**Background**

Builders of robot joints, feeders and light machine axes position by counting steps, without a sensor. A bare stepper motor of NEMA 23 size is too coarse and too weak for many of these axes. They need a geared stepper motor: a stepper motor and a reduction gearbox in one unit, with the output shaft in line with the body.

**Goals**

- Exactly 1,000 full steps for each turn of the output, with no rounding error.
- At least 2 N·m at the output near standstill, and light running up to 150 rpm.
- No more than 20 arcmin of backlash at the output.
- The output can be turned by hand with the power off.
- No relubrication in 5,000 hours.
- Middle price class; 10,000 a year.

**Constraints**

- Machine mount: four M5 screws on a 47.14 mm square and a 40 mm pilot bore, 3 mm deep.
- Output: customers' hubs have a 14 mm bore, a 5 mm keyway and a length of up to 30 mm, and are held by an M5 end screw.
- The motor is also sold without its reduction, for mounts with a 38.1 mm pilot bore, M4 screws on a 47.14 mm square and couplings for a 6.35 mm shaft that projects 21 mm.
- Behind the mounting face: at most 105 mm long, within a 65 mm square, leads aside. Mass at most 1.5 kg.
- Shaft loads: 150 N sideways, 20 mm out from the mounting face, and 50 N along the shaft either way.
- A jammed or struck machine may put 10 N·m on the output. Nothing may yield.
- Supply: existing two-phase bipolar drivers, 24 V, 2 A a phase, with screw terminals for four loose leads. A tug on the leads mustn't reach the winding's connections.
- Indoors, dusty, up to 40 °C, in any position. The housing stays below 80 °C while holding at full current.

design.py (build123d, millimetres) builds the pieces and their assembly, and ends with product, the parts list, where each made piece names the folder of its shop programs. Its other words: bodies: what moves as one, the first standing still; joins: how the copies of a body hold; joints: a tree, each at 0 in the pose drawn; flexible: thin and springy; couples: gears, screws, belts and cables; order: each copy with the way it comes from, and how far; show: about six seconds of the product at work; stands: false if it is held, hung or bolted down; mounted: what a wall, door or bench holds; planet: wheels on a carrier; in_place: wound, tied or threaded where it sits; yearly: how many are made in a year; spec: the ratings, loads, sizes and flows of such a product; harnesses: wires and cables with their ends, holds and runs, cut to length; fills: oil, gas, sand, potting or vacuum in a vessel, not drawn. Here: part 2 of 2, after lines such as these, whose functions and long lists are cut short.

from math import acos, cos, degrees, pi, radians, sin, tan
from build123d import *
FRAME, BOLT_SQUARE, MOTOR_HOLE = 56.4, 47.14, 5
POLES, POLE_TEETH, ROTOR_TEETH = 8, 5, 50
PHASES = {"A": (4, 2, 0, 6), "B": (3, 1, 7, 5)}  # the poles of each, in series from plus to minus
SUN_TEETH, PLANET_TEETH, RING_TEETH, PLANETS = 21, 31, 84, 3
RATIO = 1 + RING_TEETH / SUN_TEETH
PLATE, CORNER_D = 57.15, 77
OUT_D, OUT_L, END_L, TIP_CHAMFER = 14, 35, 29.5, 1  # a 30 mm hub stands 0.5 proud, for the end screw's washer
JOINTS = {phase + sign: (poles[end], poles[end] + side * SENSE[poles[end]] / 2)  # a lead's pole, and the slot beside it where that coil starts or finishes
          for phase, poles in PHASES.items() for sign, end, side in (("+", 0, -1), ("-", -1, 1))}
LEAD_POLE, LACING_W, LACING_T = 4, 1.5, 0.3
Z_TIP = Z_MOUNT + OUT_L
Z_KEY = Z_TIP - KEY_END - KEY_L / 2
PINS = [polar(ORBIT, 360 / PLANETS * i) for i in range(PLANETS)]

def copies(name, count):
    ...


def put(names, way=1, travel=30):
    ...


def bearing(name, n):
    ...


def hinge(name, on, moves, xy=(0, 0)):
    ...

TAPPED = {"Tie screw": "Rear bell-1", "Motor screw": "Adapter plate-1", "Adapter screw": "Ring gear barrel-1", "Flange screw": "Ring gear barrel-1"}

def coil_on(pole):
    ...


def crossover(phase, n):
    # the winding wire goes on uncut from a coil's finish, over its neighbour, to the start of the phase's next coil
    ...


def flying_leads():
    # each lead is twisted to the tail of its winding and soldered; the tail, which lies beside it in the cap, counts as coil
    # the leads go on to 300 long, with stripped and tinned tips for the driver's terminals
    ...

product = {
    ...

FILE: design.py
    "joins": [
        *[[name, "Rotor shaft-1", "press"] for name in [*copies("Rotor stack", 2), *copies("Motor bearing inner ring", 2)]],
        ["Sun gear-1", "Rotor shaft-1", "glue"],  # the flat drives, and retaining compound takes up its play; the sun is trapped between the flat's end and the carrier
        *[["Ring magnet-1", name, "glue"] for name in copies("Rotor stack", 2)],
        *[[name, insulator, "glue"] for name in copies("Coil", POLES) for insulator in copies("Insulator", 2)],  # wound on and varnished
        *[[name, coil_on(pole), "glue"] for name, (pole, _) in zip(copies("Joint cap", 4), JOINTS.values())],  # tucked into their slots and varnished with the coils
        ["Lead tie-1", coil_on(LEAD_POLE), "tie"],
        *[[name, "Output shaft-1", "press"] for name in ["Key-1", *copies("Planet pin", PLANETS), *copies("Output bearing inner ring", 2)]],
        *[[name, "Output flange-1", "press"] for name in copies("Output bearing outer ring", 2)],
        *[[name, tapped, "glue"] for screw, tapped in TAPPED.items() for name in copies(screw, 4)],  # threadlocker that a tool undoes
        ["Shaft circlip-1", "Output shaft-1", "snap"], *[[name, "Output flange-1", "snap"] for name in copies("Bore circlip", 2)],  # set in their grooves with pliers
        ["Label-1", "Stator stack-1", "glue"],
    ],
    "joints": [hinge("motor", "frame", "rotor"), hinge("output", "frame", "carrier"),
               *[hinge(f"planet {i + 1}", "carrier", f"planet {i + 1}", xy) for i, xy in enumerate(PINS)]],
    "couples": [  # the planets also roll in the barrel's ring gear, which takes the reaction; a couple names one mesh only
        {"follows": "output", "drive": "motor", "ratio": 1 / RATIO, "between": ["Planet gear-1", "Sun gear-1"], "planet": True},
        *[{"follows": f"planet {n}", "drive": "motor", "ratio": -SUN_TEETH / PLANET_TEETH * (1 - 1 / RATIO),
           "between": [f"Planet gear-{n}", "Sun gear-1"], "planet": True} for n in range(1, PLANETS + 1)],
    ],
    "harnesses": [*[crossover(phase, n) for phase in PHASES for n in (1, 2, 3)], flying_leads()],
    "order": [  # the magnet goes in unmagnetised and is magnetised once the tie screws are tight, which is no step here
        {"group": "stator", "steps": [{"put": ["Stator stack-1"]}, put("Insulator-1", -1), put("Insulator-2"), {"put": copies("Coil", POLES), "in_place": "wound"},
                                      # the joints are soldered and capped clear of the stator, then pushed into their slots
                                      put(copies("Joint cap", 4), -1), {"put": ["Lead tie-1"], "in_place": "tied"},
                                      # the stator is tested and varnished now; then the grommet is threaded on over the leads' free ends
                                      {"put": ["Grommet-1"], "from": [-1, 0, 0], "travel": 20}]},
        {"group": "rotor", "steps": [{"put": ["Rotor shaft-1"]}, put("Rotor stack-1", -1), put("Ring magnet-1", 1, 50), put("Rotor stack-2", 1, 50),
                                     # the teeth are ground now, with the rotor turning on its journals
                                     put("Rotor spacer-1", -1), put("Rotor spacer-2", 1, 40), put(bearing("Motor", 1), -1), put(bearing("Motor", 2), 1, 40)]},
        *[{"group": f"planet {n}", "steps": [{"put": [f"Planet gear-{n}"]}, put(f"Needle cage-{n}")]} for n in range(1, PLANETS + 1)],
        {"group": "carrier", "steps": [{"put": ["Output shaft-1"]}, put(copies("Planet pin", PLANETS), -1), put(bearing("Output", 1), 1, 65), put("Bearing spacer-1", 1, 55)]},
        {"group": "gearbox", "steps": [  # the flange is warmed to 80 C, so that the outer rings slide in; the shim is chosen to leave no end play
            {"put": ["Output flange-1"]}, put("Bore circlip-1", -1), put("Bore circlip-2"), put("@carrier", -1, 65), put(bearing("Output", 2), 1, 50),
            put("Shim-1", 1, 40), put("Shaft circlip-1", 1, 40), put("Ring gear barrel-1", -1, 45), put(copies("Flange screw", 4), 1, 50),
            put(copies("Planet washer", PLANETS), -1),
            *[put(f"@planet {n}", -1) for n in range(1, PLANETS + 1)], put("Thrust washer-1", -1), put("Adapter plate-1", -1), put(copies("Adapter screw", 4), -1)]},
        {"put": ["Rear bell-1"]}, put("Wave washer-1"), put("@stator"), put("@rotor", 1, 40), put("Front bell-1", 1, 40),
        put(copies("Tie screw", 4), 1, 65), put("Sun gear-1"), put("@gearbox"), put(copies("Motor screw", 4), -1, 15),
        {"put": ["Key-1"], "from": [0, -1, 0], "travel": 30}, {"put": ["Label-1"], "from": [0, -1, 0], "travel": 10},
    ],
    "show": [{"move": {"motor": 1800}, "seconds": 4, "steady": True}, {"move": {"motor": 1350}, "seconds": 1}, {"move": {"motor": 1800}, "seconds": 1}],
    "fills": [{"in": "Ring gear barrel-1", "of": "lithium grease", "litres": 0.004}],
    "stands": False,
    "mounted": ["Output flange-1"],
    "spec": {
        "size": [None, PLATE, Z_TIP], "grams": 1300, "volts": 24, "watts": 5,  # 24 V feeds a chopper driver set to 2 A; watts at standstill
        "mates": [["Output flange-1", f"holes {BOLT_SQUARE}"], ["Output shaft-1", f"keyed shaft {OUT_D}"], ["Output shaft-1", "M5"]],
        "work": [{"drive": "motor", "by": "motor", "out": "output", "travel": 360 / RATIO, "newtons": 2200, "rated": 550}],
        "loads": [{"joint": "output", "newton_metres": 12},
                  {"on": "Output shaft-1", "newtons": 200, "way": [1, 0, 0], "at": [0, 0, Z_KEY]},
                  {"on": "Output shaft-1", "newtons": 60, "way": [0, 0, -1], "at": [0, 0, Z_TIP]}],
    },
}
